**Background**
Assay laboratories fill microplates with buffers, media and reagents all day. Pipetting by hand is slow and uneven. They need a bench-top, eight-channel peristaltic dispenser that fills 96- and 384-well plates column by column. We plan to build 300 a year.

**Goals**
- Dispense 20 to 2,000 µL a well, set in 1 µL steps, with each channel adjustable on its own.
- Take SBS plates (127.76 x 85.48 mm), 14.35 to 44 mm high and up to 0.3 kg filled. Well pitch is 9 mm for 96 wells and 4.5 mm for 384.
- Let the user change all tubing and nozzles without tools. One finger opens the pump, with no more than 15 N.
- Keep the set nozzle height under a 20 N downward push on the nozzles.
- Catch the priming liquid in a vessel that lifts off by hand.

**Constraints**
- Size ready for use, but without the loose tubing and plugged-in leads: at most 420 mm wide, 350 mm deep and 260 mm high.
- Mass: at most 12 kg, so that one person can move it.
- Liquid may normally touch only parts that come off. The tubing set must stand water, 70% ethanol and autoclaving at 121 °C.
- A 30 mL spill on the work area must stay on the instrument.
- Use at 4 to 40 °C, in cold rooms and on open benches.
- Mains 100 to 240 V through an IEC 60320 C14 inlet; two nine-pin serial sockets for laboratory computers.
- Works cost: at most €2,500 at the planned volume. Tooling must pay back within a few hundred instruments.

**Design reasoning**

**What the brief turns into**

A 384-well plate spans 103.5 mm from first to last column, and its 16 rows need two passes of eight nozzles, 4.5 mm apart. Plate heights differ by 30 mm. The pump must resolve less than 1 µL. The loads are small, but a pump that squeezes eight tubes pushes its own frame apart, and that load governs the pump.

**1. The plate moves, the nozzles stand still**

A travelling nozzle row would drag eight filled tubes over 103.5 mm. A travelling plate sweeps 128 + 103.5 = 231.5 mm, which the 420 mm width allows. So the plate rides on a size 12 ball rail with a toothed belt. The stroke is 195 - 45 = 150 mm, enough for the columns, the waste position and the row shift.

**2. One rotor in two halves**

All eight tubes (1.3 mm bore, 3 mm outside) pass under one rotor. A turn moves about 1.33 mm² x 62 mm = 82 µL, so one of 200 full motor steps gives 0.41 µL.

Rollers running the full 75 mm between the outer discs, 5 mm thick, would bow by about 0.11 mm under 116 N. A middle disc divides them into 34 mm rollers that bow by about 0.005 mm. Each half has four rollers. The track's arc covers 100°, more than their 90° spacing, so a roller always closes each tube.

**3. A sprung track, because the frame flexes**

The rollers close a tube to 1.36 mm, against 1.7 mm for its two walls. That is only 0.34 mm of squeeze. The pump's top is a bridge with a spine 15 x 8 mm, narrow because tube holders stand on both sides. It gives by about 0.3 mm at its front. Latch and front bearing sink together, but the jaw turns about a hinge farther back than the rotor's rear bearing. Under the same load a fixed track would lose about 0.1 mm at the rearmost tubes, and more to play, wear and the tubes' tolerance.

Each group of four tubes therefore gets its own shoe on four springs: 4 x 3.64 N/mm x 4 mm = 58 N. When two rollers share the load at 45°, each tube still gets 58 / (2 x 0.71) / 4 = 10 N. A shoe can rise 0.6 mm and sink 0.8 mm.

**4. Stretching eight tubes in one movement**

Hooking eight stretched tubes over fixed seats one by one is slow. Here the supply-side holder sits on an arm that turns 90° about the rotor's axis, wrapping and stretching all eight together. Sprung balls keep the arm up until the jaw closes.

In the supply holder one screw per channel moves that tube's collar. More stretch narrows the bore and lowers the flow, so each channel is trimmed alone.

**5. A latch that doesn't lift the jaw**

The shoes load the hook with 116 x 138 / 201 + 2 N of weight = 82 N. A flat hook would have to lift the jaw on its way out. The hook's face is an arc about its pin, so it slides out under an even load. The finger pushes 25 mm above the pin, with a lever of 26.7 mm, and the hook sits 11 mm below it. A latch spring of 0.6 mm wire would add 6.8 N at the finger and bring the push to 16 N, more than the 15 N allowed. The same spring in 0.5 mm wire adds only 3.1 N.

**6. 384 wells without a third motor**

A second powered axis would need a motor, a driver and a moving cable, just to reach two positions. The cost limit rules it out. Instead the plate's carrier slides 4.5 mm on two 6 mm rods. Past the last column a fixed roller draws it back; near home another returns it. A sprung ball holds either setting.

The nozzle row has its own two settings, 2.25 mm apart, because the first rows of the two plate types differ by that much.

**7. Height set with one squeeze**

The nozzle arm runs on a vertical rail with 55 mm of travel. A 3 mm thick lever with a 6.1 mm hole tilts on a 6 mm rod and bites. Its pivot is 16 mm from the rod, so it grips once friction exceeds 3 / (2 x 16) = 0.09. A downward push tightens it. A clamp screw would need a second hand.

**8. Liquid stays outside**

Only tubes, nozzles, inlet weight and waste vessel normally touch liquid. Holders, nozzle head and vessel are polypropylene, chosen for ethanol and 121 °C. A gutter 12 mm wide and 5 mm deep surrounds the work area and holds about 48 mL. A guard on a gasket closes the lower half of the housing's opening, and two slots in the base drain what passes its ends.

**9. A housing without a steel mould**

An injection mould for a shell 379 mm wide would not pay back over a few hundred instruments. Vacuum-cast polyurethane needs only soft tooling. It asks for even 4 mm walls, loose cores and cast-in threaded inserts. The shell carries no pump load: an 8 mm aluminium bulkhead, stiffened by a brace, takes that to the 10 mm base.

**How the pieces are made**

- Base, bulkhead, pump blocks, jaw, shoes and arm pieces: milled aluminium. Inside corners suit the cutters; bearing seats and dowel holes are kept free of coating.
- Shuttle, yoke, brace, rod holders and straight lugs: sawn bar, then drilled, reamed or tapped.
- Carrier, stage, belt plate and loading arm: laser-cut stainless sheet, bent where needed.
- Rotor discs, rollers, knob and pins: turned stainless.
- Height lever: milled 420 stainless, hardened so that it can bite the rod.
- Tube holders, nozzle head and vessel: milled polypropylene.
- Nozzles and sliders: injection moulded, as each instrument uses eight of each.
- Bought: stepper motors, rails, belt, pulleys, bearings, ball plungers, sensors, 24 V supply, mains parts and pump tubing.

**Order of assembly**

1. Feet, gasket, guard, lugs, stage rail, bulkhead and belt drive onto the base.
2. Pump motor and supply onto the bulkhead; then belt plate, belt, shuttle and carrier. The brace's screw tensions the belt.
3. Vertical rail, height slide, lever, lock rod and its holders; window liner.
4. Pump built on the bench and screwed to the bulkhead. Its spigot enters the same 22 mm bore as the motor's pilot, which lines up the shafts.
5. Control board with the motor, sensor and 24 V leads, housing with keypad, then the rear panel and the other wiring.
6. Nozzle arm, stage and waste vessel.
7. Tubing set; then tests of earth, interlock and volume.

**Check against the brief**

The model below still lacks three things, which it must get before it is released: a closing lever for the jaw, a low-friction facing on the latch's hook, and a catch tray beneath the two slots in the base.

| Target | Verdict |
|---|---|
| 420 x 350 x 260 mm | Met: 380 wide, 316 deep over the rear sockets, 236 high over the tube holders |
| 12 kg | Met: about 10 kg, of which the base is 3.0 |
| 20 to 2,000 µL in 1 µL steps | Resolution met, 0.41 µL a full step; accuracy to be tested |
| Each channel adjustable | Met, one screw each; whether thread friction holds the setting is to be tested |
| Plates 14.35 to 44 mm high | Met: plate tops at 52 to 82 mm above the bench, nozzle tips at 54 to 109 |
| 0.3 kg plate | Met: about 3 MPa in the carrier and 13 MPa in its two rods, whose steels yield above 200 and 500 MPa |
| 96 and 384 wells | Met: from home, the last column lies at 135 mm and the ramp for the 4.5 mm shift ends at 146 mm, 2 mm before the end of the stroke |
| Tubing changed without tools | Met for the whole set: holders lift off pins, the head off a ball catch; changing a single tube or nozzle takes a screwdriver |
| Pump opens at 15 N | To be tested: spring 3.1 + hook 8.5 + pin 1.1 = 12.7 N with dry friction of 0.25. A friction of 0.3 would make that 3.1 + 1.2 x 9.6 = 14.6 N, which leaves little to spare. The bare aluminium hook can rub harder than that on the dry anodised jaw, so it must get a low-friction facing. Whether so soft a spring snaps the hook home is to be tested too |
| Height holds under 20 N | To be tested; depends on friction at the rod |
| Priming vessel lifts off | Met, over two O-rings, once the nozzle arm is raised |
| Liquid only on removable parts | Met in normal use |
| Ethanol and autoclave | To be tested on a complete tubing set |
| 30 mL spill | To be tested: the gutter holds about 48 mL on a level bench, but what passes the guard's ends runs through the base and off the instrument, so the two slots need a catch tray beneath them |
| 4 to 40 °C | To be tested |
| Mains and serial connections | Met: C14 inlet, 100 to 240 V supply, two nine-pin sockets |
| €2,500 | Not costed; it decides the cast housing and the roller-driven row shift. Works cost and the payback of the nozzle and slider moulds must be worked out before release |

The design accepts these weak spots, except the first:

- Closing the jaw takes about 80 N over the last degree. An upward push alone would lift the front feet, so the user squeezes jaw and pump top together. That can't be left to the user: a hand lever on the pump top, pressed down, must draw the jaw up until the latch snaps in, then let go of it, so that one finger still opens the pump. Its ratio has to be worked out, and it adds to the works cost.
- Softer shoe springs would ease both closing and the latch, but would leave less than 10 N on a tube.
- An upward push on the nozzle arm loosens the height lock.
- The keys need about 5 N through their foil.
- The jaw comes off only after the pump is unscrewed from the bulkhead.

design.py (build123d, millimetres) builds the pieces and their assembly, and ends with product, the parts list, where each made piece names the folder of its shop programs. Its other words: bodies: what moves as one, the first standing still; joins: how the copies of a body hold; joints: a tree, each at 0 in the pose drawn; stops: copies that meet at the end of a range; couples: gears, screws, belts and cables; followers: pushed along until they touch; springs: their two ends; order: each copy with the way it comes from, and how far; show: about six seconds of the product at work; beside: lies by the product; pushed: stays until it is moved on; slings: cloth or cord fast to two bodies; bends: pressed aside as the other moves; yearly: how many are made in a year; spec: the ratings, loads, sizes and flows of such a product; harnesses: wires and cables with their ends, holds and runs, cut to length. Part 1 of 4:

FILE: design.py
"""Eight-channel peristaltic microplate dispenser, with its removable stage, waste vessel and cartridge fitted. The front is +x, the user's right is +y."""
from math import asin, atan2, cos, degrees, hypot, radians, sin, sqrt

from build123d import *


RUN, PRESS, GRIP, LOOSE = 0.05, 0.02, 0.1, 0.3  # running clearance; interference of a dowel in metal, and in plastics; play over drilled or bent sizes
BALL_D, CATCH_D, CATCH_L, DETENT_W, DETENT_LEAD = 2.5, 4, 5, 1.6, 0.2  # ball plungers; each notch lies so far past its stop that the ball presses the piece onto it

# Base
WIDTH, DEPTH, BOW, FOOT_H, BASE_T = 380, 300, 10, 10, 10
DECK = FOOT_H + BASE_T
ISLAND_X, ISLAND_Y, GUTTER_W, GUTTER_H, GUTTER_R = (180, 279, 287), 168, 12, 5, 4
FEET, FOOT_WEB = [(x, y) for x in (24, 260) for y in (-135, 135)], 5
LUG_W, ARCH_H = 8, (12, 15)
LONG_LUG, SHORT_LUG, ARCHED_LUG = (224, -93, 33), (223, 95, 18), (263, 81, 34)  # x, y, length
LUG_HOLES = [(x, y + s * (length - LUG_W) / 2) for x, y, length in (LONG_LUG, SHORT_LUG, ARCHED_LUG) for s in (-1, 1)]
GUARD_X, GUARD, GUARD_YS, GASKET_T, GASKET_GAP = 154, (8, 370, 10), (-170, -85, 0, 85, 170), 1, 0.8
SCUPPERS = [(145, -181), (145, 181)]  # what passes the splash guard's ends falls through these

# Housing, keypad and rear panel
BACK, SIDE, ROOF, WALL = 1, 189.5, 218, 4
TOE, INSTEP, LIP, CHIN, SCALLOP, NOSE, CREST = (154, DECK), (158, 33), (166, 41), (166, 71), (132, 108), (157, 146), (133, ROOF)
PUMP_WINDOW, ARM_SLOT = (35, 95, 208), (10, 66, 209)  # half width, bottom, top
SLOPE = Plane(((NOSE[0] + CREST[0]) / 2, 0, (NOSE[1] + CREST[1]) / 2), (0, 1, 0), (CREST[1] - NOSE[1], 0, NOSE[0] - CREST[0])).location
KEYPAD, SCALE = SLOPE * Pos(95, 0), SLOPE * Pos(-40, -21)
RECESS, FOIL, FOIL_T, SEAL_T, FILTER_T, KEY_H, KEY_INSET, ENGRAVED = 2.2, (151, 54), 0.28, 0.2, 0.5, 1, 0.16, 0.3
KEYS = dict(mode=(-57, -2), reset=(-57, -17), select=(-2, 13), up=(-2, -3), down=(-2, -16), start=(42, 12), stop=(56, 12), prime=(42, -16), empty=(56, -16))
LAMPS = [(-19, 16), (-41, 3), (-41, -3), (-41, -9), (-31, -21), (18, 12), (28, 12), (18, -16), (28, -16)]
DISPLAY, DISPLAY_WINDOW = (-45, 16), (36, 13)
PCB_T, PANEL_BOARD, PANEL_DEPTH = 1.6, (152, 56), 10.7
SWITCH_H, KEY_TRAVEL = 9.5, 0.25
PANEL_HOLES = [(u, v) for u in (-71, 9, 71) for v in (-23, 23)]
SCALE_BAR, TICK_END, TICKS = (14, 100, 6), 5, [(2 * k, 4 if k % 5 else 8) for k in range(-20, 21)]  # place, length
REAR_T = 1.5
FIXING, FIXING_Z, FIXING_PITCH, SIDE_SCREW_X, REAR_SCREW_YS = (12, 30, 15), 9, 20, 124, (-160, 0, 160)
FIXINGS = [Pos(BACK + REAR_T + FIXING[0] / 2, y, DECK) for y in REAR_SCREW_YS] + [Pos(SIDE_SCREW_X, s * (SIDE - WALL - FIXING[0] / 2), DECK) * Rot(Z=90) for s in (-1, 1)]
FIXING_HOLES = [tuple((place * Pos(0, s * FIXING_PITCH / 2)).position)[:2] for place in FIXINGS for s in (-1, 1)]
REAR_BOSSES = [(y, z) for y in (-179, 179) for z in (98, 195)]
REAR_HOLES = REAR_BOSSES + [(y, DECK + FIXING_Z) for y in REAR_SCREW_YS]
VENTS = [(y, 123 + 7.5 * k) for y in (-126, -84) for k in range(11)]
INLET, FUSE, ROCKER, SERIALS = (-155, 47), (-175, 76), (-158, 106), [(-150, 69), (-150, 86)]
INLET_PITCH, SERIAL_PITCH = 40, 25  # IEC 60320 C14 flange; D-sub shell E
INLET_HOLES = [(INLET[0] + s * INLET_PITCH / 2, INLET[1]) for s in (-1, 1)]
SERIAL_HOLES = [(y + s * SERIAL_PITCH / 2, z) for y, z in SERIALS for s in (-1, 1)]
JACK_D, JACK_PITCH, JACK_H, JACK_L = 2.84, 0.635, 5, 8  # 4-40 UNC
FUSE_FLAT, EARTH_STUD, EARTH_SCREW, EARTH_BULKHEAD = 5.3, (-90, 45), (45, -50), (-50, 90)

# Bulkhead and what it carries
BULKHEAD_X, BULKHEAD_T, BULKHEAD_Y, BULKHEAD_TOP = 70, 8, (-135, 105), 209
BULKHEAD_BACK = BULKHEAD_X - BULKHEAD_T
BRACE_Y, BRACE, BRACE_FEET, BRACE_ZS = -100, (32, 10, 76), (8, 24), (22, 52)
LINER_T, LINER_L, LINER_H, LINER_BEAK = 1.5, 62, 50, (16, 21)
SUPPLY_AT, SUPPLY, SUPPLY_PITCH, SUPPLY_TAP, SUPPLY_SINK = (52, 68), (30, 99, 82), 55, 3.5, 1
SUPPLY_HOLES = [(SUPPLY_AT[0] + s * SUPPLY_PITCH / 2, SUPPLY_AT[1]) for s in (-1, 1)]
CONTROL_AT, CONTROL_BOARD, SPACER_H = (30, 157), (130, 76), 6
CONTROL = Plane((BULKHEAD_BACK - SPACER_H, *CONTROL_AT), (0, -1, 0), (-1, 0, 0)).location
CONTROL_HOLES = [(u, v) for u in (-60, 60) for v in (-33, 33)]
SPACERS = [(CONTROL_AT[0] - u, CONTROL_AT[1] + v) for u, v in CONTROL_HOLES]
CABLE_HOLE, MOUNT_H, WASHER_T, RING_T, NUT_H = (-52, 192), 4, 0.5, 0.8, 3.2
MOTOR_W, MOTOR_L, PILOT_D, MOTOR_HOLES = 42, 48, 22, [(a, b) for a in (-15.5, 15.5) for b in (-15.5, 15.5)]  # NEMA 17
RAIL_W, RAIL_H, RAIL_PITCH, RAIL_SEAT = 12, 8, 25, 3.5  # size 12 miniature guide
CARRIAGE_L, CARRIAGE_W, CARRIAGE_H, CARRIAGE_TAP, CARRIAGE_HOLES = 45, 27, 13, 3.5, [(a, b) for a in (-10, 10) for b in (-10, 10)]

# Pump, about the middle of the rotor
PUMP_X, PUMP_Y, PUMP_Z = 216, -98, 168
PUMP = Pos(PUMP_X, PUMP_Y, PUMP_Z)
PUMP_BACK, CHEEK_X, BAY, PUMP_FRONT = BULKHEAD_X - PUMP_X, -66, 49, 69
PUMP_BOTTOM, SEAT_Z, TOP_T = -21, 30, 8
REAR_HALF, FRONT_HALF, SPINE_HALF, JAW_HALF, JAW_WALL, JAW_FLOOR, GAP = 33.5, 25, 7.5, 23.5, 3, -12, 0.5
MOUNT_HOLES = [(y, z) for y in (-28, 28) for z in (-4, 23)]
TOP_REAR_HOLES, TOP_FRONT_HOLES, TOP_SINK = [(-88, -24), (-88, 24), (-58, -7), (-58, 7)], [(57, -15.5), (57, 15.5)], 5.5
REAR_DOWELS, FRONT_DOWELS, DOWEL_SEAT, SPIGOT_L = [(-78, -27), (-78, 27)], [(57, -8), (57, 8)], 5.5, 3
STRIP_X, STRIP, STRIP_SINK, TOP_CHAMFER = -58, (11, 46, 0.5), 0.7, 0.8
HINGE, HINGE_D, HINGE_L, HEEL, JAW_OPEN = (PUMP_BACK + 8, -16.5), 5, 12, (5.5, 4), 37.5
JAW_PAST = -degrees(LOOSE / (PUMP_FRONT - HINGE[0]))  # it shuts so much further, to let the hook drop in
BUMPER_X, BUMPER, BUMPER_SINK = 52, (44, 6, 5), 2
LATCH_PIVOT, LATCH_HALF, LATCH_TOP, LATCH_TURN, LATCH_FACE, HOOK_Z, HOOK_L, CATCH_X = (62, -5), 13, 24.5, 12, 62.7, -16, 2, 63
HOOK_GIVE = 0.01  # the shoe springs press the jaw onto the hook, which springs open so far
HOOK_R = hypot(CATCH_X - LATCH_PIVOT[0], HOOK_Z - LATCH_PIVOT[1]) - HOOK_GIVE  # its face is an arc about the pin, and slides out without lifting the jaw
WING_X, PIN_BOSS, BLOCK_HALF, RIB_ROOM, LATCH_RIB, LATCH_SPRING_Z, SPRING_D, SPRING_L = 61.5, 66, 13.4, 57, 5, 18, 6, 15
COUPLING_BAY, COUPLING_X, COUPLING_D, COUPLING_L = (PUMP_BACK + 4, -96, 22), PUMP_BACK + 5, 19, 25
JAW_SENSOR, SENSOR_ROOF = (-68, JAW_FLOOR + 4.7), -3
SHAFT_D, SHAFT_X, FLAT, BEARING_D, BEARING_W, BEARING_BACK = 8, (PUMP_BACK + 18, BAY + 5), 0.5, 16, 5, 13  # 688 bearings
BEARING_SEAT = BEARING_D - 0.01  # N7
DISC_D, DISC_T, DISC_PITCH, ROLLERS, ROLLER_R, ROLLER_D, ROLLER_L, JOURNAL_D, JOURNAL_L = 20, 6, 40.4, 4, 7.5, 5, 34, 2, 3
ROLLER_BUSH_D = 3.5
FLAT_W, SHAFT_FLATS = 5, [COUPLING_X + COUPLING_L - 5, -DISC_PITCH, 0, DISC_PITCH]
TUBE_D, TUBE_BORE, TUBE_Y, TUBE_PITCH = 3, 1.3, 18.5, 8
TUBE_XS = [k * TUBE_PITCH for k in (-4, -3, -2, -1, 1, 2, 3, 4)]
TRACK_R = ROLLER_R + ROLLER_D / 2 + 0.8 * (TUBE_D - TUBE_BORE)  # the rollers close a tube to 0.8 of its two walls
TRACK_TOP, TRACK_ARC = -2.5, 50  # the arc reaches so far each way, then runs out straight
SHOE, SHOE_XS, SHOE_BED, SHOE_FLOOR, SHOE_RANGE = (35, 40.8), (-20, 20), 44, -15.5, (-0.8, 0.6)
SHOE_Z = SHOE_FLOOR - SHOE_RANGE[0]
SHOE_SCREWS, SHOE_SCREW_L, SHOE_SPRING_L = [(0, -15.5), (0, 15.5)], 3, 10
SHOE_SPRINGS = [(x, y) for x in (-10.5, 10.5) for _, y in SHOE_SCREWS]
BED_SCREWS, BED_SPRINGS = ([(middle + x, y) for middle in SHOE_XS for x, y in places] for places in (SHOE_SCREWS, SHOE_SPRINGS))
LOADER_T, LOADER_HALF, LOADER_SWING, PIVOT_D, STOP_R, SEAT_EDGE, TUBE_GAP = 2, 48, 90, 10, 12, 20, (36, 15.5)
LOADER_CATCH, LOADER_NOTCH, CATCH_SEAT = (-8, 13), 1.8, CATCH_L - (BAY - LOADER_HALF - LOOSE)
JAW_RIM, LOADER_PAST = SEAT_Z - LOADER_T - LOOSE, degrees(LOOSE / STOP_R)
HOLDER_Y, HOLDER_HALF, HOLDER_H, COVER_T, HOLDER_PINS = (8.5, 21), 45, 38, 2, [(-40, 15), (40, 15)]
TUBE_TOP = SEAT_Z + HOLDER_H
COVER_HOLES, SEAT_HOLES = [(-40.5, 32), (40.5, 12)], [(-30, 0), (30, 0)]
GRIP_GROOVES, GRIP_GROOVE = [HOLDER_H - 3 * k for k in range(1, 6)], (1.5, 0.6)
POCKET_Y, POCKET_Z, TUBE_SLOT, SLIDER_Z, SLIDER_H, TRIM_Y, TRIM_SINK = 10, (4, 27), 3.2, 12, 6, 13, 4

# Stage and its drive, about the middle of the plate
STAGE_X, STAGE_Y, CARRIER_T, STAGE_T = 228, 78, 3, 2
STAGE_Z = DECK + CARRIAGE_H + CARRIER_T
STAGE = Pos(STAGE_X, STAGE_Y, STAGE_Z)
RAIL_X, RAIL_Y, STAGE_RAIL = 135, 5, 195
STAGE_RANGE = [RAIL_Y - STAGE_Y + s * (STAGE_RAIL - CARRIAGE_L) / 2 for s in (-1, 1)]
STOP_SEAT, STOP_PINS = 7, [(RAIL_X, RAIL_Y + s * (STAGE_RAIL / 2 + 3)) for s in (-1, 1)]
BELT_X, BELT_W, BELT_T, PULLEY_R, DRIVE_Y, IDLER_Y, BELT_LEAD = 107, 6, 1.3, 5.7, 140, -130, 40  # 20 teeth of 2 mm
BELT_Z = STAGE_Z + BELT_T + PULLEY_R
POST_T, MOTOR_PLATE_X, IDLER_POST_X, IDLER_POST, MOTOR_FEET, IDLER_FEET = 8, 90, 98, (30, 8), (-24, 24), (-10, 10)
CLAMP_HOLES, CLAMP_H, CLAMP_BITE, BELT_PITCH = [(BELT_X - STAGE_X + a, 0) for a in (-7.5, 7.5)], 5, 0.6, 2
SHIFT, SHUTTLE_X, SHUTTLE, YOKE = 4.5, RAIL_X - STAGE_X, (CARRIAGE_W, 60, 14), (8, 60, 12)  # the carrier slides on two rods, for the second pass of 384 wells
YOKE_X = SHUTTLE_X + CARRIAGE_W / 2 + SHIFT
SHUTTLE_HOLES, YOKE_HOLES = [(SHUTTLE_X + a, b) for a, b in CARRIAGE_HOLES], [(YOKE_X + YOKE[0] / 2, y) for y in (-26, 0, 26)]
SHIFT_RODS, SHIFT_ROD_D, SHIFT_ROD_L, SHIFT_BUSH = [(-18, 7), (18, 7)], 6, 42, (8, 6)
CAMS, CAM_D, CAM_W, CAM_POST_H = [(138, -119), (138, 119)], 10, 4, 12  # 623 bearings, which shift the carrier at the ends of its stroke
CARRIER_HALF, RAMP_H, RAMP_YS = 61, 5, (-51, 47)
SENSOR_W, SENSOR_L, SENSOR_HOLES, SENSOR_RANGE, HOME_SENSOR = 8, 28, (14, 24), 3, (125, 113.5)
HOME_PIN = (HOME_SENSOR[0] - STAGE_X, HOME_SENSOR[1] - STAGE_Y - STAGE_RANGE[1] - 3 - GAP)  # the steel that the home sensor sees
WELL_PITCH, PLATE, PLATE_R = 9, (85.48, 127.76, 14.35), 3.2  # SBS plate, 96 wells
NEST, LEAD_IN, GUIDE_H, GUIDE_END, CORNER_END, STAGE_HALF = (86.2, 128.4), 1.5, 6, 42, -14, (50, 75)  # SBS nest
NEST_AT = ((NEST[0] - PLATE[0]) / 2, (NEST[1] - PLATE[1]) / 2)  # a spring presses the plate against the rear and left walls
LEAF_T, LEAF_W, LEAF_R, LEAF_REACH, LEAF_PRESS, LEAF_TAIL = 0.3, 6, 1.2, 9.5, 0.6, 0.6
LEAF_LEGS = [(3, 90), (7, -90), (0.5, -75), (7, -50)]  # from its screw on: a straight, and the bend after it
LEAF_AT = Pos(PLATE[0] / 2 - PLATE_R, PLATE[1] / 2 - PLATE_R, STAGE_T) * Rot(Z=60) * Pos(PLATE_R + LEAF_REACH - LEAF_PRESS, 0)
POSTS, POST_D, POST_H, LEVELLERS = [(-57, -55), (-57, 55)], 5, 4.2, [(-31, -42), (-31, 42)]
PLUNGER_X, PLUNGER_D, PLUNGER_SEAT, PLUNGER_SPRING_L, POST_FLANGE = -54, 4, 4.2, 8, (9, 1)
PLUNGER_BUSH, PLUNGER_FLANGE, PLAIN_WASHER = (6, 10), (9, 1), (9, 4.3, 0.8)
GUIDE_HOLES, CORNER_HOLES, WASTE_PINS = [(-25, -70.5), (25, -70.5)], [(-38, 70.5), (-20, 70.5)], [(-46, -70.5), (46, -70.5)]
STAGE_HOLES = POSTS + GUIDE_HOLES + CORNER_HOLES + [tuple(LEAF_AT.position)[:2]]
WASTE_Y, WASTE_Z, WASTE_WALL, WASTE_EYE, DRAIN_D = (-97, -75.2), (-6, 11), 2, 4.2, 4
WASTE_RING, WASTE_RING_Z = (2.5, 1), WASTE_Z[1] - STAGE_T + 0.4

# Height slide, about the face of its carriage
ARM_Y, LIFT_Z, LIFT_RAIL_Z, LIFT_RAIL = -20, 122.5, 149, 100
LIFT_X = BULKHEAD_X + CARRIAGE_H
LIFT = Pos(LIFT_X, ARM_Y, LIFT_Z)
LIFT_RANGE = [LIFT_RAIL_Z - LIFT_Z + s * (LIFT_RAIL - CARRIAGE_L) / 2 for s in (-1, 1)]
ROD_X, ROD_D, ROD_SEAT, ROD_HOLDER_T, ROD_HOLDER_END, ROD_HOLDER_YS = 22, 6, 5, 10, 29, (-6, 6)
ROD_HOLDER_HOLES = [(ARM_Y + y, LIFT_RAIL_Z + s * (LIFT_RAIL + ROD_HOLDER_T) / 2) for s in (-1, 1) for y in ROD_HOLDER_YS]
WEB_HALF, FINGER_HALF, EAR_HALF, SLIDE_FOOT = 7, 4, 3, 7
LEVER_PIVOT, LEVER_EYE, LEVER_T, LEVER_L, LEVER_COCK, LEVER_SPRING = (6, 18.5), 3.5, 3, 79, 2, (35, 3)

# Nozzle arm, about the middle of its bar's height over the plate
ARM_Z = 88
ARM = Pos(STAGE_X, ARM_Y, ARM_Z)
BAR_X, BAR_Y, BAR_HALF, BLADE_Y = (-78, 50), (-9, 3), 9, (-4, 1)
ROOT_HOLES, ROOT_DOWELS, SIDE_HOLES, SIDE_T, SIDE_END = [(-59, -5), (-59, 5)], [(-62.5, 0), (-55.5, 0)], [(-25, 0), (35, 0)], 2.5, 43
FLAG, FLAG_Y = (9, 10, 0.5), 8
SADDLE_X, SADDLE_Z, SADDLE_TOP, ROW_TRIM, ROW_STEP = (-49, 38), BAR_HALF + SIDE_T, 25, 1, WELL_PITCH / 4
TYPE_SENSOR_X = SADDLE_X[0] - FLAG[2] - ROW_STEP / 2 - SENSOR_RANGE  # it switches half way between the two settings
KEEPERS, KEEPER_L = [(-14, 0), (22, 0)], 8  # shoulder screws in slots hold the head holder against the bar
KEEPER_FLOOR = BAR_Y[1] - KEEPER_L + RUN
SADDLE_Y, SADDLE_DIP, SADDLE_SEAT, BLOCK_CHAMFER = (-10, 7), 6, (-33, 15), 1.5
LUG_X = (-60, SADDLE_X[0] - ROW_STEP - ROW_TRIM)
KNOB_X, KNOB_THREAD, KNOB_AXIS, SPINDLE_D, GUIDE_PIN, LOCK_X = 50, 10, (-4, 18), 5, (-4, 15), 44
DETENT_X, DOG_X, DOG_D, SPINDLE_HOLE = 29, 35, 2, 16
HEAD_Y, HEAD, HEAD_R, HEAD_NECK, HEAD_Z, HEAD_SEAT, STANDOFF_X = 15, (88, 11), 3.5, 84, (-29, 20), -2, 38.5
HEAD_COVER, HEAD_SCREWS, HEAD_CATCH, DIMPLE, TUBE_WAY, TUBE_MOUTH, MOUTH_Z = (70.6, 3), [(-27, -16), (27, -16)], (0, 3), 1.2, 3.6, 7, -12
NOZZLE_XS, NOZZLE_HUB, HUB_Z, NOZZLE_TIP, ORIFICE = [(k - 3.5) * WELL_PITCH for k in range(8)], 5, (2, 6), 4, 0.58  # pitch 9
WEIGHT_AT, WEIGHT_D, WEIGHT_H, WEIGHT_R, WEIGHT_FOOT = (80, -215), 20, 16, 6.5, 4

PITCH = {2.5: 0.45, 3: 0.5, 4: 0.7, 5: 0.8, 6: 1}
CLEAR = {2.5: 2.9, 3: 3.4, 4: 4.5}
CUT = Mode.SUBTRACT
UP, DOWN = (Align.CENTER, Align.CENTER, Align.MIN), (Align.CENTER, Align.CENTER, Align.MAX)
WAY = {"+X": (1, 0, 0), "-X": (-1, 0, 0), "+Y": (0, 1, 0), "-Y": (0, -1, 0), "+Z": (0, 0, 1), "-Z": (0, 0, -1)}


def on(face, level, points=((0, 0),)):
    """Places on a face that looks that way; points give the other two coordinates in x, y, z order."""
    k = "XYZ".index(face[1])
    return [Plane((*p[:k], level, *p[k:]), (0, 1, 0) if k == 0 else (1, 0, 0), WAY[face]).location for p in points]


def at(face, level, point=(0, 0)):
    return on(face, level, [point])[0]


def span(a0, a1, b0, b1, r=0, mode=Mode.ADD):
    """A rectangle between limits, in the open sketch."""
    with Locations(((a0 + a1) / 2, (b0 + b1) / 2)):
        if r:
            RectangleRounded(abs(a1 - a0), abs(b1 - b0), r, mode=mode)
        else:
            Rectangle(abs(a1 - a0), abs(b1 - b0), mode=mode)


def holes(places, d, depth):
    with Locations(*places):
        Cylinder(d / 2, depth, align=DOWN, mode=CUT)


def tapped(places, d, depth):
    """Blind threads, with the tap drill two pitches deeper."""
    holes(places, d, depth)
    holes(places, d - PITCH[d], depth + 2 * PITCH[d])


def reamed(places, d, depth, fit=-PRESS):
    """Blind seats for dowels."""
    holes(places, d + fit, depth)
    holes(places, d - 0.2, depth + 0.5)


def countersunk(places, d, depth, sunk=0):
    holes(places, CLEAR[d], depth)
    with Locations(*places):
        Cone(d / 2, 1.12 * d + sunk, 0.62 * d + sunk, align=DOWN, mode=CUT)


def turned(*outline):
    """A solid of revolution about z from (radius, z) corners."""
    with BuildPart() as p:
        with BuildSketch(Plane.XZ):
            Polygon(*outline, align=None)
        revolve(axis=Axis.Z)
    return p.part


def grooved(profile, grooves):
    """A solid pin from its profile, with grooves of (middle, width, radius)."""
    with BuildPart() as p:
        with BuildSketch(Plane.XZ):
            Polygon((0, profile[0][1]), *profile, (0, profile[-1][1]), align=None)
            for z, width, r in grooves:
                span(r, r + 2, z - width / 2, z + width / 2, mode=CUT)
        revolve(axis=Axis.Z)
    return p.part


def rail_holes(length):
    count = round(length / RAIL_PITCH)
    return [(k - (count - 1) / 2) * RAIL_PITCH for k in range(count)]


STAGE_RAIL_HOLES = [(RAIL_X, RAIL_Y + a) for a in rail_holes(STAGE_RAIL)]
LIFT_RAIL_HOLES = [(ARM_Y, LIFT_RAIL_Z + a) for a in rail_holes(LIFT_RAIL)]
BULKHEAD_FEET = [(BULKHEAD_X - BULKHEAD_T / 2, y) for y in (-120, -75, -20, 90)]
IDLER_SLOTS = [(IDLER_POST_X, IDLER_Y + y) for y in IDLER_FEET]
BASE_M4 = FIXING_HOLES + BULKHEAD_FEET + [(MOTOR_PLATE_X, DRIVE_Y + y) for y in MOTOR_FEET] + [(BULKHEAD_X + x, BRACE_Y) for x in BRACE_FEET]
BULKHEAD_M4 = ROD_HOLDER_HOLES + [(PUMP_Y + y, PUMP_Z + z) for y, z in MOUNT_HOLES] + [(BRACE_Y, DECK + z) for z in BRACE_ZS]
BASE_M3 = [(GUARD_X, y) for y in GUARD_YS] + [(HOME_SENSOR[0], HOME_SENSOR[1] + a) for a in SENSOR_HOLES]
PUMP_MOTOR_HOLES = [(PUMP_Y + a, PUMP_Z + b) for a, b in MOTOR_HOLES]
JAW_SENSOR_HOLES = [(JAW_SENSOR[0] - a, JAW_SENSOR[1]) for a in SENSOR_HOLES]
TYPE_SENSOR_HOLES = [(TYPE_SENSOR_X - a, 0) for a in SENSOR_HOLES]


# ---------------------------------------------------------------- base and housing

def bowed(back, side, middle, half):
    with BuildSketch() as s:
        with BuildLine():
            Polyline((side, half), (back, half), (back, -half), (side, -half))
            ThreePointArc((side, -half), (middle, 0), (side, half))
        make_face()
        fillet(s.vertices(), 1.5)
    return s.sketch


def make_base():
    island = bowed(*ISLAND_X, ISLAND_Y)
    with BuildPart() as p:
        extrude(bowed(0, DEPTH, DEPTH + BOW, WIDTH / 2), -BASE_T)
        with BuildSketch():
            add(island)
            offset(amount=GUTTER_W)
            add(island, mode=CUT)
        extrude(amount=-GUTTER_H, mode=CUT)
        fillet(p.faces().filter_by(Plane.XY).sort_by(Axis.Z)[1].edges(), GUTTER_R)
        holes(on("+Z", 0, BASE_M4), CLEAR[4], BASE_T)
        holes(on("+Z", 0, BASE_M3 + LUG_HOLES), CLEAR[3], BASE_T)
        tapped(on("+Z", 0, STAGE_RAIL_HOLES), 3, 7.5)
        holes(on("+Z", 0, CAMS), 3, BASE_T)
        tapped(on("+Z", 0, [EARTH_SCREW]), 4, 7.1)
        reamed(on("+Z", 0, STOP_PINS), 6, STOP_SEAT)
        tapped(on("-Z", -BASE_T, FEET), 3, 6)
        with BuildSketch():  # slots that tension the belt, and drains
            with Locations(*IDLER_SLOTS, *SCUPPERS):
                SlotOverall(9, CLEAR[4], rotation=90)
        extrude(amount=-BASE_T, mode=CUT)
    return p.part


def lug_holes(length):
    return on("-Z", 0, [(0, s * (length - LUG_W) / 2) for s in (-1, 1)])


def make_lug(length):
    with BuildPart() as p:
        Box(LUG_W, length, LUG_W, align=UP)
        tapped(lug_holes(length), 3, 5)
    return p.part


def make_arched_lug():
    half = ARCHED_LUG[2] / 2
    with BuildPart() as p:
        with BuildSketch(Plane.YZ):
            with BuildLine():
                Polyline((-half, ARCH_H[0]), (-half, 0), (half, 0), (half, ARCH_H[0]))
                ThreePointArc((half, ARCH_H[0]), (0, ARCH_H[1]), (-half, ARCH_H[0]))
            make_face()
        extrude(amount=LUG_W / 2, both=True)
        tapped(lug_holes(2 * half), 3, 5)
    return p.part


def make_splash_guard():
    with BuildPart() as p:
        Box(*GUARD, align=UP)
        tapped(on("-Z", 0, [(0, y) for y in GUARD_YS]), 3, 6.5)
    return p.part


def make_guard_gasket():
    with BuildPart() as p:
        Box(*GUARD[:2], GASKET_T, align=UP)
        holes(on("+Z", GASKET_T, [(0, y) for y in GUARD_YS]), CLEAR[3], GASKET_T)
    return p.part


def make_fixing_block():  # takes a screw of the housing or the rear panel
    with BuildPart() as p:
        Box(*FIXING, align=UP)
        holes(on("-Z", 0, [(0, s * FIXING_PITCH / 2) for s in (-1, 1)]), 4, FIXING[2])
        holes(on("+X", FIXING[0] / 2, [(0, FIXING_Z)]), 4, FIXING[0])
    return p.part


PANEL_INSERTS = [KEYPAD * place for place in on("-Z", -PANEL_DEPTH, PANEL_HOLES)]
REAR_INSERTS = on("-X", BACK + REAR_T, REAR_BOSSES)


def make_housing():
    with BuildSketch(Plane.XZ) as side:  # drawn on past the open back and bottom
        with BuildLine():
            Polyline(NOSE, CREST, (-20, ROOF), (-20, 0), (CHIN[0], 0), CHIN)
            ThreePointArc(CHIN, SCALLOP, NOSE)
        make_face()
        fillet([v for v in side.vertices() if v.X > 0 and v.Y > DECK], WALL + 1)
    room = offset(side.sketch, -WALL)
    with BuildPart() as p:
        extrude(side.sketch, SIDE, both=True)
        fillet([e for e in p.edges() if abs(e.center().Y) > SIDE - 1 and e.center().X > 0 and e.center().Z > 1], WALL)
        extrude(room, SIDE - WALL, both=True, mode=CUT)
        with BuildSketch(Plane.XZ):  # open back and bottom, and the gap for the stage carrier
            with BuildLine():
                Polyline(TOE, (BACK, DECK), (BACK, ROOF + 1), (-30, ROOF + 1), (-30, -1), (LIP[0] + 1, -1), (LIP[0] + 1, LIP[1]), LIP)
                ThreePointArc(LIP, INSTEP, TOE)
            make_face()
        extrude(amount=WIDTH, both=True, mode=CUT)
        with BuildSketch(Plane.XZ):
            span(TOE[0], LIP[0], DECK, LIP[1])
        extrude(amount=SIDE - WALL, both=True, mode=CUT)
        with BuildSketch(Plane.XZ.offset(SIDE - 11), Plane.XZ.offset(11 - SIDE)):  # fingers that hold a drain hose
            span(GUARD_X + GUARD[0] / 2 + GAP, LIP[0] - 1, 30, LIP[1] + 8, 3)
        extrude(amount=2, both=True)
        with BuildSketch(Plane.YZ.offset(SCALLOP[0] - 2 * WALL)):
            for y, (half, low, high) in ((PUMP_Y, PUMP_WINDOW), (ARM_Y, ARM_SLOT)):
                span(y - half, y + half, low, high, 1)
        extrude(amount=50, mode=CUT)
        keypad = Plane(KEYPAD)
        with BuildSketch(keypad.offset(-RECESS)):
            RectangleRounded(FOIL[0] + 12, FOIL[1] + 8, 5)
        extrude(amount=-3)
        with BuildSketch(keypad.offset(-RECESS)):
            with Locations(*PANEL_HOLES):
                Circle(4)
        extrude(amount=RECESS - PANEL_DEPTH)
        with BuildSketch(keypad):
            RectangleRounded(FOIL[0] + 7, FOIL[1] + 7, 6)
        extrude(amount=-RECESS, taper=45, mode=CUT)
        with BuildSketch(keypad):  # openings under the foil
            with Locations(*KEYS.values()):
                Circle(5)
            with Locations(*LAMPS):
                Circle(2)
            with Locations(DISPLAY):
                Rectangle(42, 15)
        extrude(amount=-6, mode=CUT)
        with BuildSketch(Plane.YZ.offset(BACK + REAR_T)):
            for y, z in REAR_BOSSES:
                span(y - 8, y + 8, z - 6, z + 6, 1)
        extrude(amount=12)
        holes(REAR_INSERTS, 5, 8)
        holes(PANEL_INSERTS, 4, 5)
        countersunk([at(face, s * SIDE, (SIDE_SCREW_X, DECK + FIXING_Z)) for face, s in (("-Y", -1), ("+Y", 1))], 4, WALL)
    return p.part


def make_rear_panel():
    inner = SIDE - WALL - GAP
    with BuildPart() as p:
        with BuildSketch(Plane.YZ):
            span(-inner, inner, DECK + GAP, ROOF - WALL - GAP, 2)
            with Locations(*VENTS):
                SlotOverall(28, 3.5, mode=CUT)
            with Locations(INLET):
                RectangleRounded(27.5, 20, 2, mode=CUT)
            with Locations(ROCKER):
                Rectangle(19.2, 12.9, mode=CUT)
            with Locations(*SERIALS):
                RectangleRounded(19, 11, 2, mode=CUT)
        extrude(amount=REAR_T)
        with BuildSketch(Plane.YZ):  # the flat keeps the fuse holder from turning
            with Locations(FUSE):
                Circle(6.25)
                span(FUSE_FLAT + 0.2, 8, -8, 8, mode=CUT)
        extrude(amount=REAR_T, mode=CUT)
        holes(on("-X", 0, REAR_HOLES), CLEAR[4], REAR_T)
        holes(on("-X", 0, INLET_HOLES + SERIAL_HOLES), CLEAR[3], REAR_T)
        holes(on("-X", 0, [EARTH_STUD]), 4, REAR_T)
    return p.part


def key_pillows(inset=0):
    with BuildPart() as p:
        with BuildSketch():
            with Locations(KEYS["reset"], KEYS["select"], KEYS["start"]):
                Circle(6.5 - inset)
            with Locations(KEYS["mode"]):
                RectangleRounded(13 - 2 * inset, 11 - 2 * inset, 2.5 - inset)
            with Locations(KEYS["stop"]):
                RegularPolygon(6.5 - inset, 8, major_radius=False, rotation=22.5)
            for a, b, turn in (("up", "down", 90), ("prime", "empty", 0)):
                with Locations(Pos((Vector(KEYS[a]) + Vector(KEYS[b])) / 2) * Rot(Z=turn)):
                    SlotOverall(28 - 2 * inset, 13 - 2 * inset)
                    Rectangle(1 + 2 * inset, 14, mode=CUT)
        extrude(amount=KEY_H, taper=30)
    return p.part


def make_keypad_foil():  # each embossed key flexes onto its switch
    pillows, hollows = key_pillows(), Pos(Z=-FOIL_T) * key_pillows(KEY_INSET)
    with BuildPart() as p:
        with BuildSketch():
            RectangleRounded(*FOIL, 3)
            with Locations(DISPLAY):
                RectangleRounded(*DISPLAY_WINDOW, 1.2, mode=CUT)
        extrude(amount=-FOIL_T)
        add(pillows)
        add(hollows, mode=CUT)
        holes(on("+Z", 0, LAMPS), 3, FOIL_T)
    return p.part


def make_seal_film():  # clear and bonded all over the foil's back: it shuts the windows of lamps and display, and is open only under the keys
    with BuildPart() as p:
        with BuildSketch():
            RectangleRounded(*FOIL, 3)
            with Locations(*KEYS.values()):
                Circle(4, mode=CUT)
        extrude(amount=SEAL_T)
    return p.part


def make_display_filter():  # bonded behind the foil's window
    with BuildPart() as p:
        Box(DISPLAY_WINDOW[0] + 5, DISPLAY_WINDOW[1] + 1.5, FILTER_T, align=DOWN)
    return p.part


def make_height_scale():
    with BuildPart() as p:
        with BuildSketch():
            RectangleRounded(*SCALE_BAR[:2], 1)
        extrude(amount=SCALE_BAR[2])
        with BuildSketch(Plane.XY.offset(SCALE_BAR[2])):
            for v, length in TICKS:
                span(TICK_END - length, TICK_END, v - 0.12, v + 0.12)
        extrude(amount=-ENGRAVED, mode=CUT)
    return p.part


def make_board(size, screws):
    with BuildPart() as p:
        Box(*size, PCB_T, align=UP)
        holes(on("+Z", PCB_T, screws), 3.2, PCB_T)
    return p.part


def make_bulkhead():
    with BuildPart() as p:
        with BuildSketch(Plane.YZ):
            span(*BULKHEAD_Y, DECK, BULKHEAD_TOP, 3)
        extrude(amount=-BULKHEAD_T)
        holes(on("+X", 0, [(PUMP_Y, PUMP_Z)]), PILOT_D + PRESS, BULKHEAD_T)  # centres both motor and pump
        holes(on("+X", 0, [EARTH_BULKHEAD]), 4, BULKHEAD_T)
        holes(on("+X", 0, [CABLE_HOLE]), 16, BULKHEAD_T)
        countersunk(on("+X", 0, PUMP_MOTOR_HOLES), 3, BULKHEAD_T)
        countersunk(on("+X", 0, SUPPLY_HOLES), 3, BULKHEAD_T, SUPPLY_SINK)  # the screws enter the supply by 3
        holes(on("+X", 0, BULKHEAD_M4), CLEAR[4], BULKHEAD_T)
        holes(on("+X", 0, LIFT_RAIL_HOLES + SPACERS), 3, BULKHEAD_T)
        tapped(on("-Z", DECK, [(x - BULKHEAD_X, y) for x, y in BULKHEAD_FEET]), 4, 12)
    return p.part


BRACE_HOLES = on("-Z", 0, [(x, 0) for x in BRACE_FEET]) + on("-X", 0, [(0, z) for z in BRACE_ZS])
BRACE_TOP, TENSIONER = on("+Z", BRACE[2], [(x, 0) for x in BRACE_FEET]), on("+Y", BRACE[1] / 2, [(IDLER_POST_X - BULKHEAD_X, BELT_Z - DECK)])


def make_brace():  # takes the pump's overhang from the bulkhead into the base
    with BuildPart() as p:
        Box(*BRACE, align=(Align.MIN, Align.CENTER, Align.MIN))
        tapped(BRACE_HOLES + BRACE_TOP, 4, 12)
        holes(TENSIONER, 4, BRACE[1])  # its screw pushes the idler post against the belt's pull
    return p.part


def liner_side():
    """A side of the window liner above its bend, in x and z."""
    with BuildSketch() as s:
        Polygon((0, 2 * LINER_T), (LINER_L, 2 * LINER_T), (LINER_L, LINER_H - LINER_BEAK[1]), (LINER_L + LINER_BEAK[0], LINER_H), (0, LINER_H), align=None)
        fillet([v for v in s.vertices() if v.Y > 3 * LINER_T], 2)
    return s.sketch


LINER_HOLES = [(x, BRACE_Y - PUMP_Y) for x in BRACE_FEET]


def make_window_liner():  # the jaw swings in this channel, which shuts off the belt and the mains bay from the pump's window
    flat = REAR_HALF - 2 * LINER_T
    with BuildPart() as p:
        with BuildSketch(Plane.XZ.offset(-REAR_HALF)):
            add(liner_side())
        extrude(amount=LINER_T)
        with BuildSketch(Plane.XZ.offset(-flat)):
            span(0, LINER_L, 0, LINER_T)
        revolve(axis=Axis((0, flat, 2 * LINER_T), (1, 0, 0)), revolution_arc=90)
        mirror(about=Plane.XZ)
        Box(LINER_L, 2 * flat, LINER_T, align=(Align.MIN, Align.CENTER, Align.MIN))
        holes(on("+Z", LINER_T, LINER_HOLES), CLEAR[4], LINER_T)
    return p.part


# ---------------------------------------------------------------- pump

def make_rear_block():
    slot = JAW_HALF + GAP
    with BuildPart() as p:
        with BuildSketch(Plane.XY.offset(PUMP_BOTTOM)):
            span(PUMP_BACK, -BAY, -REAR_HALF, REAR_HALF, 2)
            span(*COUPLING_BAY[:2], -COUPLING_BAY[2], COUPLING_BAY[2], 5.5, CUT)
            for s in (-1, 1):  # the jaw's walls enter between nose and cheeks
                span(CHEEK_X - 5, 0, s * 12.5, s * slot, 5.5, CUT)
        extrude(amount=SEAT_Z - PUMP_BOTTOM)
        with BuildSketch(Plane.YZ):
            span(-slot, slot, PUMP_BOTTOM, JAW_FLOOR + GAP)
        extrude(amount=PUMP_BACK, mode=CUT)
        with BuildSketch(Plane.XY.offset(SENSOR_ROOF)):  # room for the jaw sensor
            span(COUPLING_BAY[1] - 12, CHEEK_X + 6, 13, COUPLING_BAY[2], 3.5)
        extrude(amount=JAW_FLOOR, mode=CUT)
        with Locations(at("-X", PUMP_BACK)):
            Cylinder(PILOT_D / 2, SPIGOT_L, align=UP)
        holes(on("-X", PUMP_BACK - SPIGOT_L), 12, SPIGOT_L + 5)
        holes(on("+X", -BAY), BEARING_BACK, -BAY - COUPLING_BAY[1])
        holes(on("+X", -BAY), BEARING_SEAT, BEARING_W)
        reamed(on("+X", -BAY, [(0, STOP_R)]), 3, 8)
        holes([at("-Y", -REAR_HALF, HINGE), at("+Y", REAR_HALF, HINGE)], HINGE_D + 2 * RUN, 10)
        holes(on("+Y", REAR_HALF, JAW_SENSOR_HOLES), CLEAR[3], 12)
        reamed(on("+X", -BAY, [LOADER_CATCH]), CATCH_D, CATCH_SEAT)
        reamed(on("+Z", SEAT_Z, REAR_DOWELS), 3, DOWEL_SEAT)
        tapped(on("-X", PUMP_BACK, MOUNT_HOLES), 4, 10)
        tapped(on("+Z", SEAT_Z, TOP_REAR_HOLES), 4, 10)
    return p.part


def make_pump_top():
    top = SEAT_Z + TOP_T
    with BuildPart() as p:
        with BuildSketch(Plane.XY.offset(SEAT_Z)) as s:
            span(COUPLING_BAY[1] + 1, -BAY, -REAR_HALF, REAR_HALF)
            span(-BAY, BAY, -SPINE_HALF, SPINE_HALF)
            span(BAY, PUMP_FRONT, -FRONT_HALF, FRONT_HALF)
            fillet([v for v in s.vertices() if abs(v.Y) > FRONT_HALF - 1], 1.5)
            fillet([v for v in s.vertices() if abs(v.Y) < SPINE_HALF + 1], 3.5)
        extrude(amount=TOP_T)
        chamfer(p.edges().group_by(Axis.Z)[-1], TOP_CHAMFER)
        with BuildSketch(Plane.XY.offset(top)):
            with Locations((STRIP_X, 0)):
                RectangleRounded(STRIP[0] + GAP, STRIP[1] + GAP, 3)
        extrude(amount=-STRIP_SINK, mode=CUT)
        holes(on("+Z", top, TOP_REAR_HOLES + TOP_FRONT_HOLES), 8, TOP_SINK)
        holes(on("+Z", top, TOP_REAR_HOLES + TOP_FRONT_HOLES), CLEAR[4], TOP_T)
        tapped(on("-Z", SEAT_Z, SEAT_HOLES), 3, 5)
        reamed(on("-Z", SEAT_Z, REAR_DOWELS + FRONT_DOWELS), 3, 5, fit=0)
    return p.part


def make_front_block():
    low = JAW_FLOOR + 1
    with BuildPart() as p:
        with BuildSketch(Plane.YZ.offset(BAY)) as s:
            span(-BLOCK_HALF, BLOCK_HALF, low, SEAT_Z)
            span(-19.5, 19.5, 15, SEAT_Z)
            fillet([v for v in s.vertices() if abs(v.X) < 14 and 0 < v.Y < 20], 3.5)
        extrude(amount=WING_X - BAY)
        with BuildSketch(Plane.XZ):
            span(BAY, LATCH_FACE, low, SEAT_Z)
            span(BAY, PIN_BOSS, low, LATCH_PIVOT[1] + 5)
            span(BAY, PUMP_FRONT, LATCH_TOP + 1.5, SEAT_Z)
            span(BAY, PUMP_FRONT, low, LATCH_PIVOT[1] - 1)  # the spring holds the latch against this pad
        extrude(amount=BLOCK_HALF, both=True)
        chamfer(p.edges().filter_by(Axis.X).group_by(Axis.Z)[0], 1)  # leads the jaw onto the middle
        with BuildSketch(Plane.YZ.offset(RIB_ROOM)):  # room for the latch's rib
            span(-LATCH_RIB - 0.2, LATCH_RIB + 0.2, PUMP_BOTTOM, LATCH_PIVOT[1] + 9, 3.5)
        extrude(amount=20, mode=CUT)
        holes(on("-X", BAY), BEARING_SEAT, BEARING_W)
        holes(on("-X", BAY), BEARING_BACK, BEARING_W + 1)
        reamed(on("-X", BAY, [LOADER_CATCH]), CATCH_D, CATCH_SEAT)
        holes(on("+X", PUMP_FRONT, [(0, LATCH_SPRING_Z)]), SPRING_D + GAP, SPRING_L)
        holes(on("-Y", -BLOCK_HALF, [LATCH_PIVOT]), 3 - PRESS, 2 * BLOCK_HALF)
        tapped(on("+Z", SEAT_Z, TOP_FRONT_HOLES), 4, 10)
        reamed(on("+Z", SEAT_Z, FRONT_DOWELS), 3, DOWEL_SEAT)
    return p.part


def make_latch():
    x, z = LATCH_PIVOT
    with BuildPart() as p:
        with BuildSketch(Plane.XZ) as s:
            span(PUMP_FRONT, PUMP_FRONT + 2.5, PUMP_BOTTOM, LATCH_TOP)
            fillet(s.vertices().group_by(Axis.X)[-1], 1.5)
        extrude(amount=LATCH_HALF, both=True)
        with BuildSketch(Plane.XZ) as s:  # rib with the eye, and the hook with its ramp
            tip, root = ((a, z - sqrt(HOOK_R ** 2 - (a - x) ** 2)) for a in (CATCH_X - HOOK_L, PUMP_FRONT - 2))
            hollows = [(PUMP_FRONT, z + 4), (root[0], z - 3.5), root]
            with BuildLine():
                Polyline(tip, (tip[0], HOOK_Z - 1), (CATCH_X + 0.5, PUMP_BOTTOM), (PUMP_FRONT + 1, PUMP_BOTTOM), (PUMP_FRONT, z + 9),
                         hollows[0], (x - 3.5, z + 4), (x - 3.5, z - 3.5), *hollows[1:])
                RadiusArc(root, tip, HOOK_R)
            make_face()
            fillet([s.vertices().sort_by_distance(corner)[0] for corner in hollows], 3.5)
        extrude(amount=LATCH_RIB, both=True)
        holes(on("-Y", -LATCH_RIB, [LATCH_PIVOT]), 3.1, 2 * LATCH_RIB)
    return p.part


def track_point(radius, angle, onward=0):
    """y and z at an angle from straight under the rotor, and so far on along the tangent."""
    a = radians(angle)
    return radius * sin(a) + onward * cos(a), onward * sin(a) - radius * cos(a)


HINGES = [at("-Y", -JAW_HALF, HINGE), at("+Y", JAW_HALF, HINGE)]


def make_jaw():
    tail, inner = HINGE[0] - HEEL[0], JAW_HALF - JAW_WALL
    with BuildPart() as p:
        with BuildSketch(Plane.XZ):
            Polygon((tail, PUMP_BOTTOM), (BAY + 5, PUMP_BOTTOM), (BAY + 5, JAW_RIM), (CHEEK_X + 1, JAW_RIM), (CHEEK_X + 1, JAW_FLOOR),
                    (tail + HEEL[1], JAW_FLOOR), (tail, JAW_FLOOR - HEEL[1]), align=None)
        extrude(amount=JAW_HALF, both=True)
        with BuildSketch(Plane.XY.offset(PUMP_BOTTOM)) as s:
            span(BAY, PUMP_FRONT, -FRONT_HALF, FRONT_HALF)
            fillet(s.vertices().group_by(Axis.X)[-1], 1.5)
        extrude(amount=SEAT_Z - LOOSE - PUMP_BOTTOM)
        with BuildSketch(Plane.XY.offset(JAW_FLOOR)):
            span(PUMP_BACK, PUMP_FRONT - JAW_WALL, -inner, inner, 5.5)
            span(BAY, PUMP_FRONT, -LATCH_HALF - GAP, LATCH_HALF + GAP)
        extrude(amount=50, mode=CUT)
        with BuildSketch(Plane.XY.offset(SHOE_FLOOR)):  # the bed of the track shoes
            span(-SHOE_BED, SHOE_BED, -inner, inner, 5.5)
        extrude(amount=JAW_FLOOR - SHOE_FLOOR, mode=CUT)
        holes(on("-Z", PUMP_BOTTOM, BED_SCREWS), CLEAR[4], SHOE_FLOOR - PUMP_BOTTOM)
        holes(on("-Z", PUMP_BOTTOM, BED_SCREWS), 8, SHOE_Z + SHOE_RANGE[1] - SHOE_SCREW_L - PUMP_BOTTOM)
        with BuildSketch(at("-Z", PUMP_BOTTOM, (BUMPER_X, 0))):
            SlotOverall(*BUMPER[:2], rotation=90)
        extrude(amount=-BUMPER_SINK, mode=CUT)
        with BuildSketch(Plane.XY.offset(PUMP_BOTTOM)):
            span(CATCH_X, PUMP_FRONT + 10, -LATCH_HALF - GAP, LATCH_HALF + GAP, 3)
        extrude(amount=JAW_FLOOR - PUMP_BOTTOM, mode=CUT)
        with BuildSketch(Plane.XY.offset(PUMP_BOTTOM)):  # the hook's seat
            span(CATCH_X - 5, PUMP_FRONT, -9, 9, 3)
        extrude(amount=HOOK_Z - PUMP_BOTTOM, mode=CUT)
        tapped(HINGES, 4, 10)
    return p.part


def make_track_shoe():  # backs four tubes; its springs set their squeeze, whatever the play, flex or wear
    with BuildPart() as p:
        with BuildSketch(Plane.YZ):
            span(-SHOE[1] / 2, SHOE[1] / 2, SHOE_Z, TRACK_TOP)
            with BuildLine():
                Polyline(track_point(TRACK_R, TRACK_ARC), track_point(TRACK_R, TRACK_ARC, 10), track_point(TRACK_R, -TRACK_ARC, -10), track_point(TRACK_R, -TRACK_ARC))
                CenterArc((0, 0), TRACK_R, -90 - TRACK_ARC, 2 * TRACK_ARC)
            make_face(mode=CUT)
        extrude(amount=SHOE[0] / 2, both=True)
        holes(on("-Z", SHOE_FLOOR, SHOE_SPRINGS), SPRING_D + GAP, SHOE_SPRING_L)
        tapped(on("-Z", SHOE_Z, SHOE_SCREWS), 3, 6)
    return p.part


def make_bumper():  # lands across the whole of the long lug
    with BuildPart() as p:
        with BuildSketch():
            SlotOverall(*BUMPER[:2], rotation=90)
        extrude(amount=BUMPER[2])
    return p.part


def loader_cheek():
    """A cheek of the loading arm up to its bend, in y and z."""
    with BuildSketch() as s:
        knee = SEAT_Z - 2 * LOADER_T
        Polygon((-HOLDER_Y[0], knee), (-SEAT_EDGE, knee), (-SEAT_EDGE, 17), (-7, -8), (7, -8), (17, -4), (17, 17), (-HOLDER_Y[0], 17), align=None)
        fillet([v for v in s.vertices() if v.Y < knee - 1], 4)
        with BuildLine(mode=Mode.PRIVATE):  # the stop pin's slot
            arc = CenterArc((0, 0), STOP_R, 90 - LOADER_SWING, LOADER_SWING)
        SlotArc(arc, 3 + 2 * LOOSE, mode=CUT)
    return s.sketch

def loader_bar():
    """The loading arm between its bends, with the fingers that rest on the jaw and the tab."""
    flat = LOADER_HALF - 2 * LOADER_T
    with BuildSketch() as s:
        span(-flat, flat, -SEAT_EDGE, -HOLDER_Y[0])
        span(2 - flat, flat - 2, -JAW_HALF, -HOLDER_Y[0], 1)
        span(TUBE_GAP[0], flat - 2, -30, -HOLDER_Y[0])
        span(TUBE_GAP[0], 51, -34, -FRONT_HALF - 1, 1)
        span(-TUBE_GAP[0], TUBE_GAP[0], -40, -TUBE_GAP[1], 1, CUT)
    return s.sketch


def make_loading_arm():
    flat, knee = LOADER_HALF - 2 * LOADER_T, SEAT_Z - 2 * LOADER_T
    with BuildPart() as p:
        with BuildSketch(Plane.YZ.offset(LOADER_HALF)):
            add(loader_cheek())
            Circle(PIVOT_D / 2, mode=CUT)
            with Locations(LOADER_CATCH):  # a sprung ball in each cheek keeps the arm up
                Circle(LOADER_NOTCH / 2, mode=CUT)
        extrude(amount=-LOADER_T)
        with BuildSketch(Plane.YZ.offset(flat)):
            span(-20, -HOLDER_Y[0], SEAT_Z - LOADER_T, SEAT_Z)
        revolve(axis=Axis((flat, 0, knee), (0, 1, 0)), revolution_arc=90)
        mirror(about=Plane.YZ)
        with BuildSketch(Plane.XY.offset(SEAT_Z)):
            add(loader_bar())
        extrude(amount=-LOADER_T)
        holes(on("+Z", SEAT_Z, [(x, -y) for x, y in HOLDER_PINS]), 3 - PRESS, LOADER_T)
    return p.part


def make_holder_seat():
    with BuildPart() as p:
        with BuildSketch():
            span(-HOLDER_HALF, HOLDER_HALF, -SPINE_HALF, SEAT_EDGE, 1)
            span(-TUBE_GAP[0], TUBE_GAP[0], TUBE_GAP[1], 30, 1, CUT)
        extrude(amount=-LOADER_T)
        holes(on("+Z", 0, SEAT_HOLES), CLEAR[3], LOADER_T)
        holes(on("+Z", 0, HOLDER_PINS), 3 - PRESS, LOADER_T)
    return p.part


def make_rotor_shaft():
    with BuildPart() as p:
        with BuildSketch(Plane.YZ.offset(SHAFT_X[0])):
            Circle(SHAFT_D / 2)
        extrude(amount=SHAFT_X[1] - SHAFT_X[0])
        with BuildSketch(Plane.XY.offset(SHAFT_D / 2 - FLAT)):  # flats in line, for the set screws
            with Locations(*[(x, 0) for x in SHAFT_FLATS]):
                Rectangle(FLAT_W, SHAFT_D)
        extrude(amount=FLAT, mode=CUT)
    return p.part


ROLLER_PLACES = [tuple(Vector(ROLLER_R, 0).rotate(Axis.Z, 45 + k * 360 / ROLLERS))[:2] for k in range(ROLLERS)]


def make_rotor_disc():
    with BuildPart() as p:
        Cylinder(DISC_D / 2, DISC_T)
        Hole(SHAFT_D / 2)
        holes(on("+Z", DISC_T / 2, ROLLER_PLACES), ROLLER_BUSH_D - PRESS, DISC_T)
        holes(on("+Y", DISC_D / 2), 3, DISC_D / 2)
    return p.part


def make_roller():  # its journals run dry in polymer bushes
    with BuildPart() as p:
        Cylinder(ROLLER_D / 2, ROLLER_L)
        Cylinder((JOURNAL_D - RUN) / 2, ROLLER_L + 2 * JOURNAL_L)
    return p.part


BUSH_L, BUSH_FLANGE = BAY - DISC_PITCH - DISC_T / 2, (13, 2.4)


def make_pivot_bush():  # spaces the rotor from its bearing and carries the loading arm
    with BuildPart() as p:
        Cylinder(BUSH_FLANGE[0] / 2, BUSH_FLANGE[1], align=UP)
        Cylinder((PIVOT_D - RUN) / 2, BUSH_L, align=UP)
        Hole(SHAFT_D / 2)
    return p.part


def make_screw_strip():
    with BuildPart() as p:
        with BuildSketch():
            RectangleRounded(*STRIP[:2], 3)
        extrude(amount=-STRIP[2])
    return p.part


# ---------------------------------------------------------------- cartridge

def make_tube_holder():
    with BuildPart() as p:
        with BuildSketch(Plane.XZ.offset(-HOLDER_Y[1])):
            span(-HOLDER_HALF, HOLDER_HALF, 0, HOLDER_H, 1)
        extrude(amount=HOLDER_Y[1] - HOLDER_Y[0])
        with BuildSketch(Plane.XZ.offset(-HOLDER_Y[1])):  # a pocket for each four sliders or collars
            for s in (-1, 1):
                span(s * 0.5 * TUBE_PITCH, s * 4.5 * TUBE_PITCH, *POCKET_Z, 1.6)
        extrude(amount=HOLDER_Y[1] - POCKET_Y, mode=CUT)
        with BuildSketch():
            for x in TUBE_XS:
                span(x - TUBE_SLOT / 2, x + TUBE_SLOT / 2, TUBE_Y - TUBE_SLOT / 2, HOLDER_Y[1])
        extrude(amount=HOLDER_H, mode=CUT)
        holes(on("+Z", HOLDER_H, [(x, TRIM_Y) for x in TUBE_XS]), CLEAR[2.5], HOLDER_H - POCKET_Z[1])
        holes(on("+Z", HOLDER_H, [(x, TRIM_Y) for x in TUBE_XS]), 5, TRIM_SINK)
        holes(on("-Z", 0, HOLDER_PINS), 3 + LOOSE, 7)
        tapped(on("+Y", HOLDER_Y[1], COVER_HOLES), 2.5, 8)
    return p.part


def make_holder_cover():
    with BuildPart() as p:
        with BuildSketch(Plane.XZ):
            span(-HOLDER_HALF, HOLDER_HALF, 0, HOLDER_H, 1)
        extrude(amount=-COVER_T)
        with Locations(*on("+Y", COVER_T, [(0, z) for z in GRIP_GROOVES])):
            Box(2 * HOLDER_HALF, *GRIP_GROOVE, align=DOWN, mode=CUT)
        holes(on("-Y", 0, COVER_HOLES), CLEAR[2.5], COVER_T)
    return p.part


def make_slider():  # its screw draws it up under the tube's collar
    with BuildPart() as p:
        with BuildSketch():
            span(-3.9, 3.9, -2.8, HOLDER_Y[1] - TRIM_Y - 0.2, 0.5)
            with Locations((0, TUBE_Y - TRIM_Y + 2)):
                SlotCenterToCenter(4, TUBE_D + 0.1, rotation=90, mode=CUT)
        extrude(amount=SLIDER_H, taper=0.6)
        Hole(2.5 / 2)
    return p.part


def make_pump_tube():  # stretched by a tenth between its collars and flattened under a roller; drawn round
    r, knee = TRACK_R - TUBE_D / 2, SEAT_Z - LOADER_T
    lean = atan2(TUBE_Y, knee) - asin(r / hypot(TUBE_Y, knee))
    y, z = r * cos(lean), -r * sin(lean)
    with BuildPart() as p:
        with BuildLine(Plane.YZ) as path:
            for s in (-1, 1):
                FilletPolyline((s * TUBE_Y, TUBE_TOP), (s * TUBE_Y, knee), (s * y, z), radius=10)
            ThreePointArc((-y, z), (0, -r), (y, z))
        with BuildSketch(at("+Z", TUBE_TOP, (0, -TUBE_Y))):
            Circle(TUBE_D / 2)
            Circle(TUBE_BORE / 2, mode=CUT)
        sweep(path=path.wire())
        with BuildSketch(at("+Z", SEAT_Z + SLIDER_Z + SLIDER_H, (0, -TUBE_Y)), at("+Z", SEAT_Z + POCKET_Z[0], (0, TUBE_Y))):
            Circle(2.4)
            Circle(1, mode=CUT)
        extrude(amount=3)
    return p.part
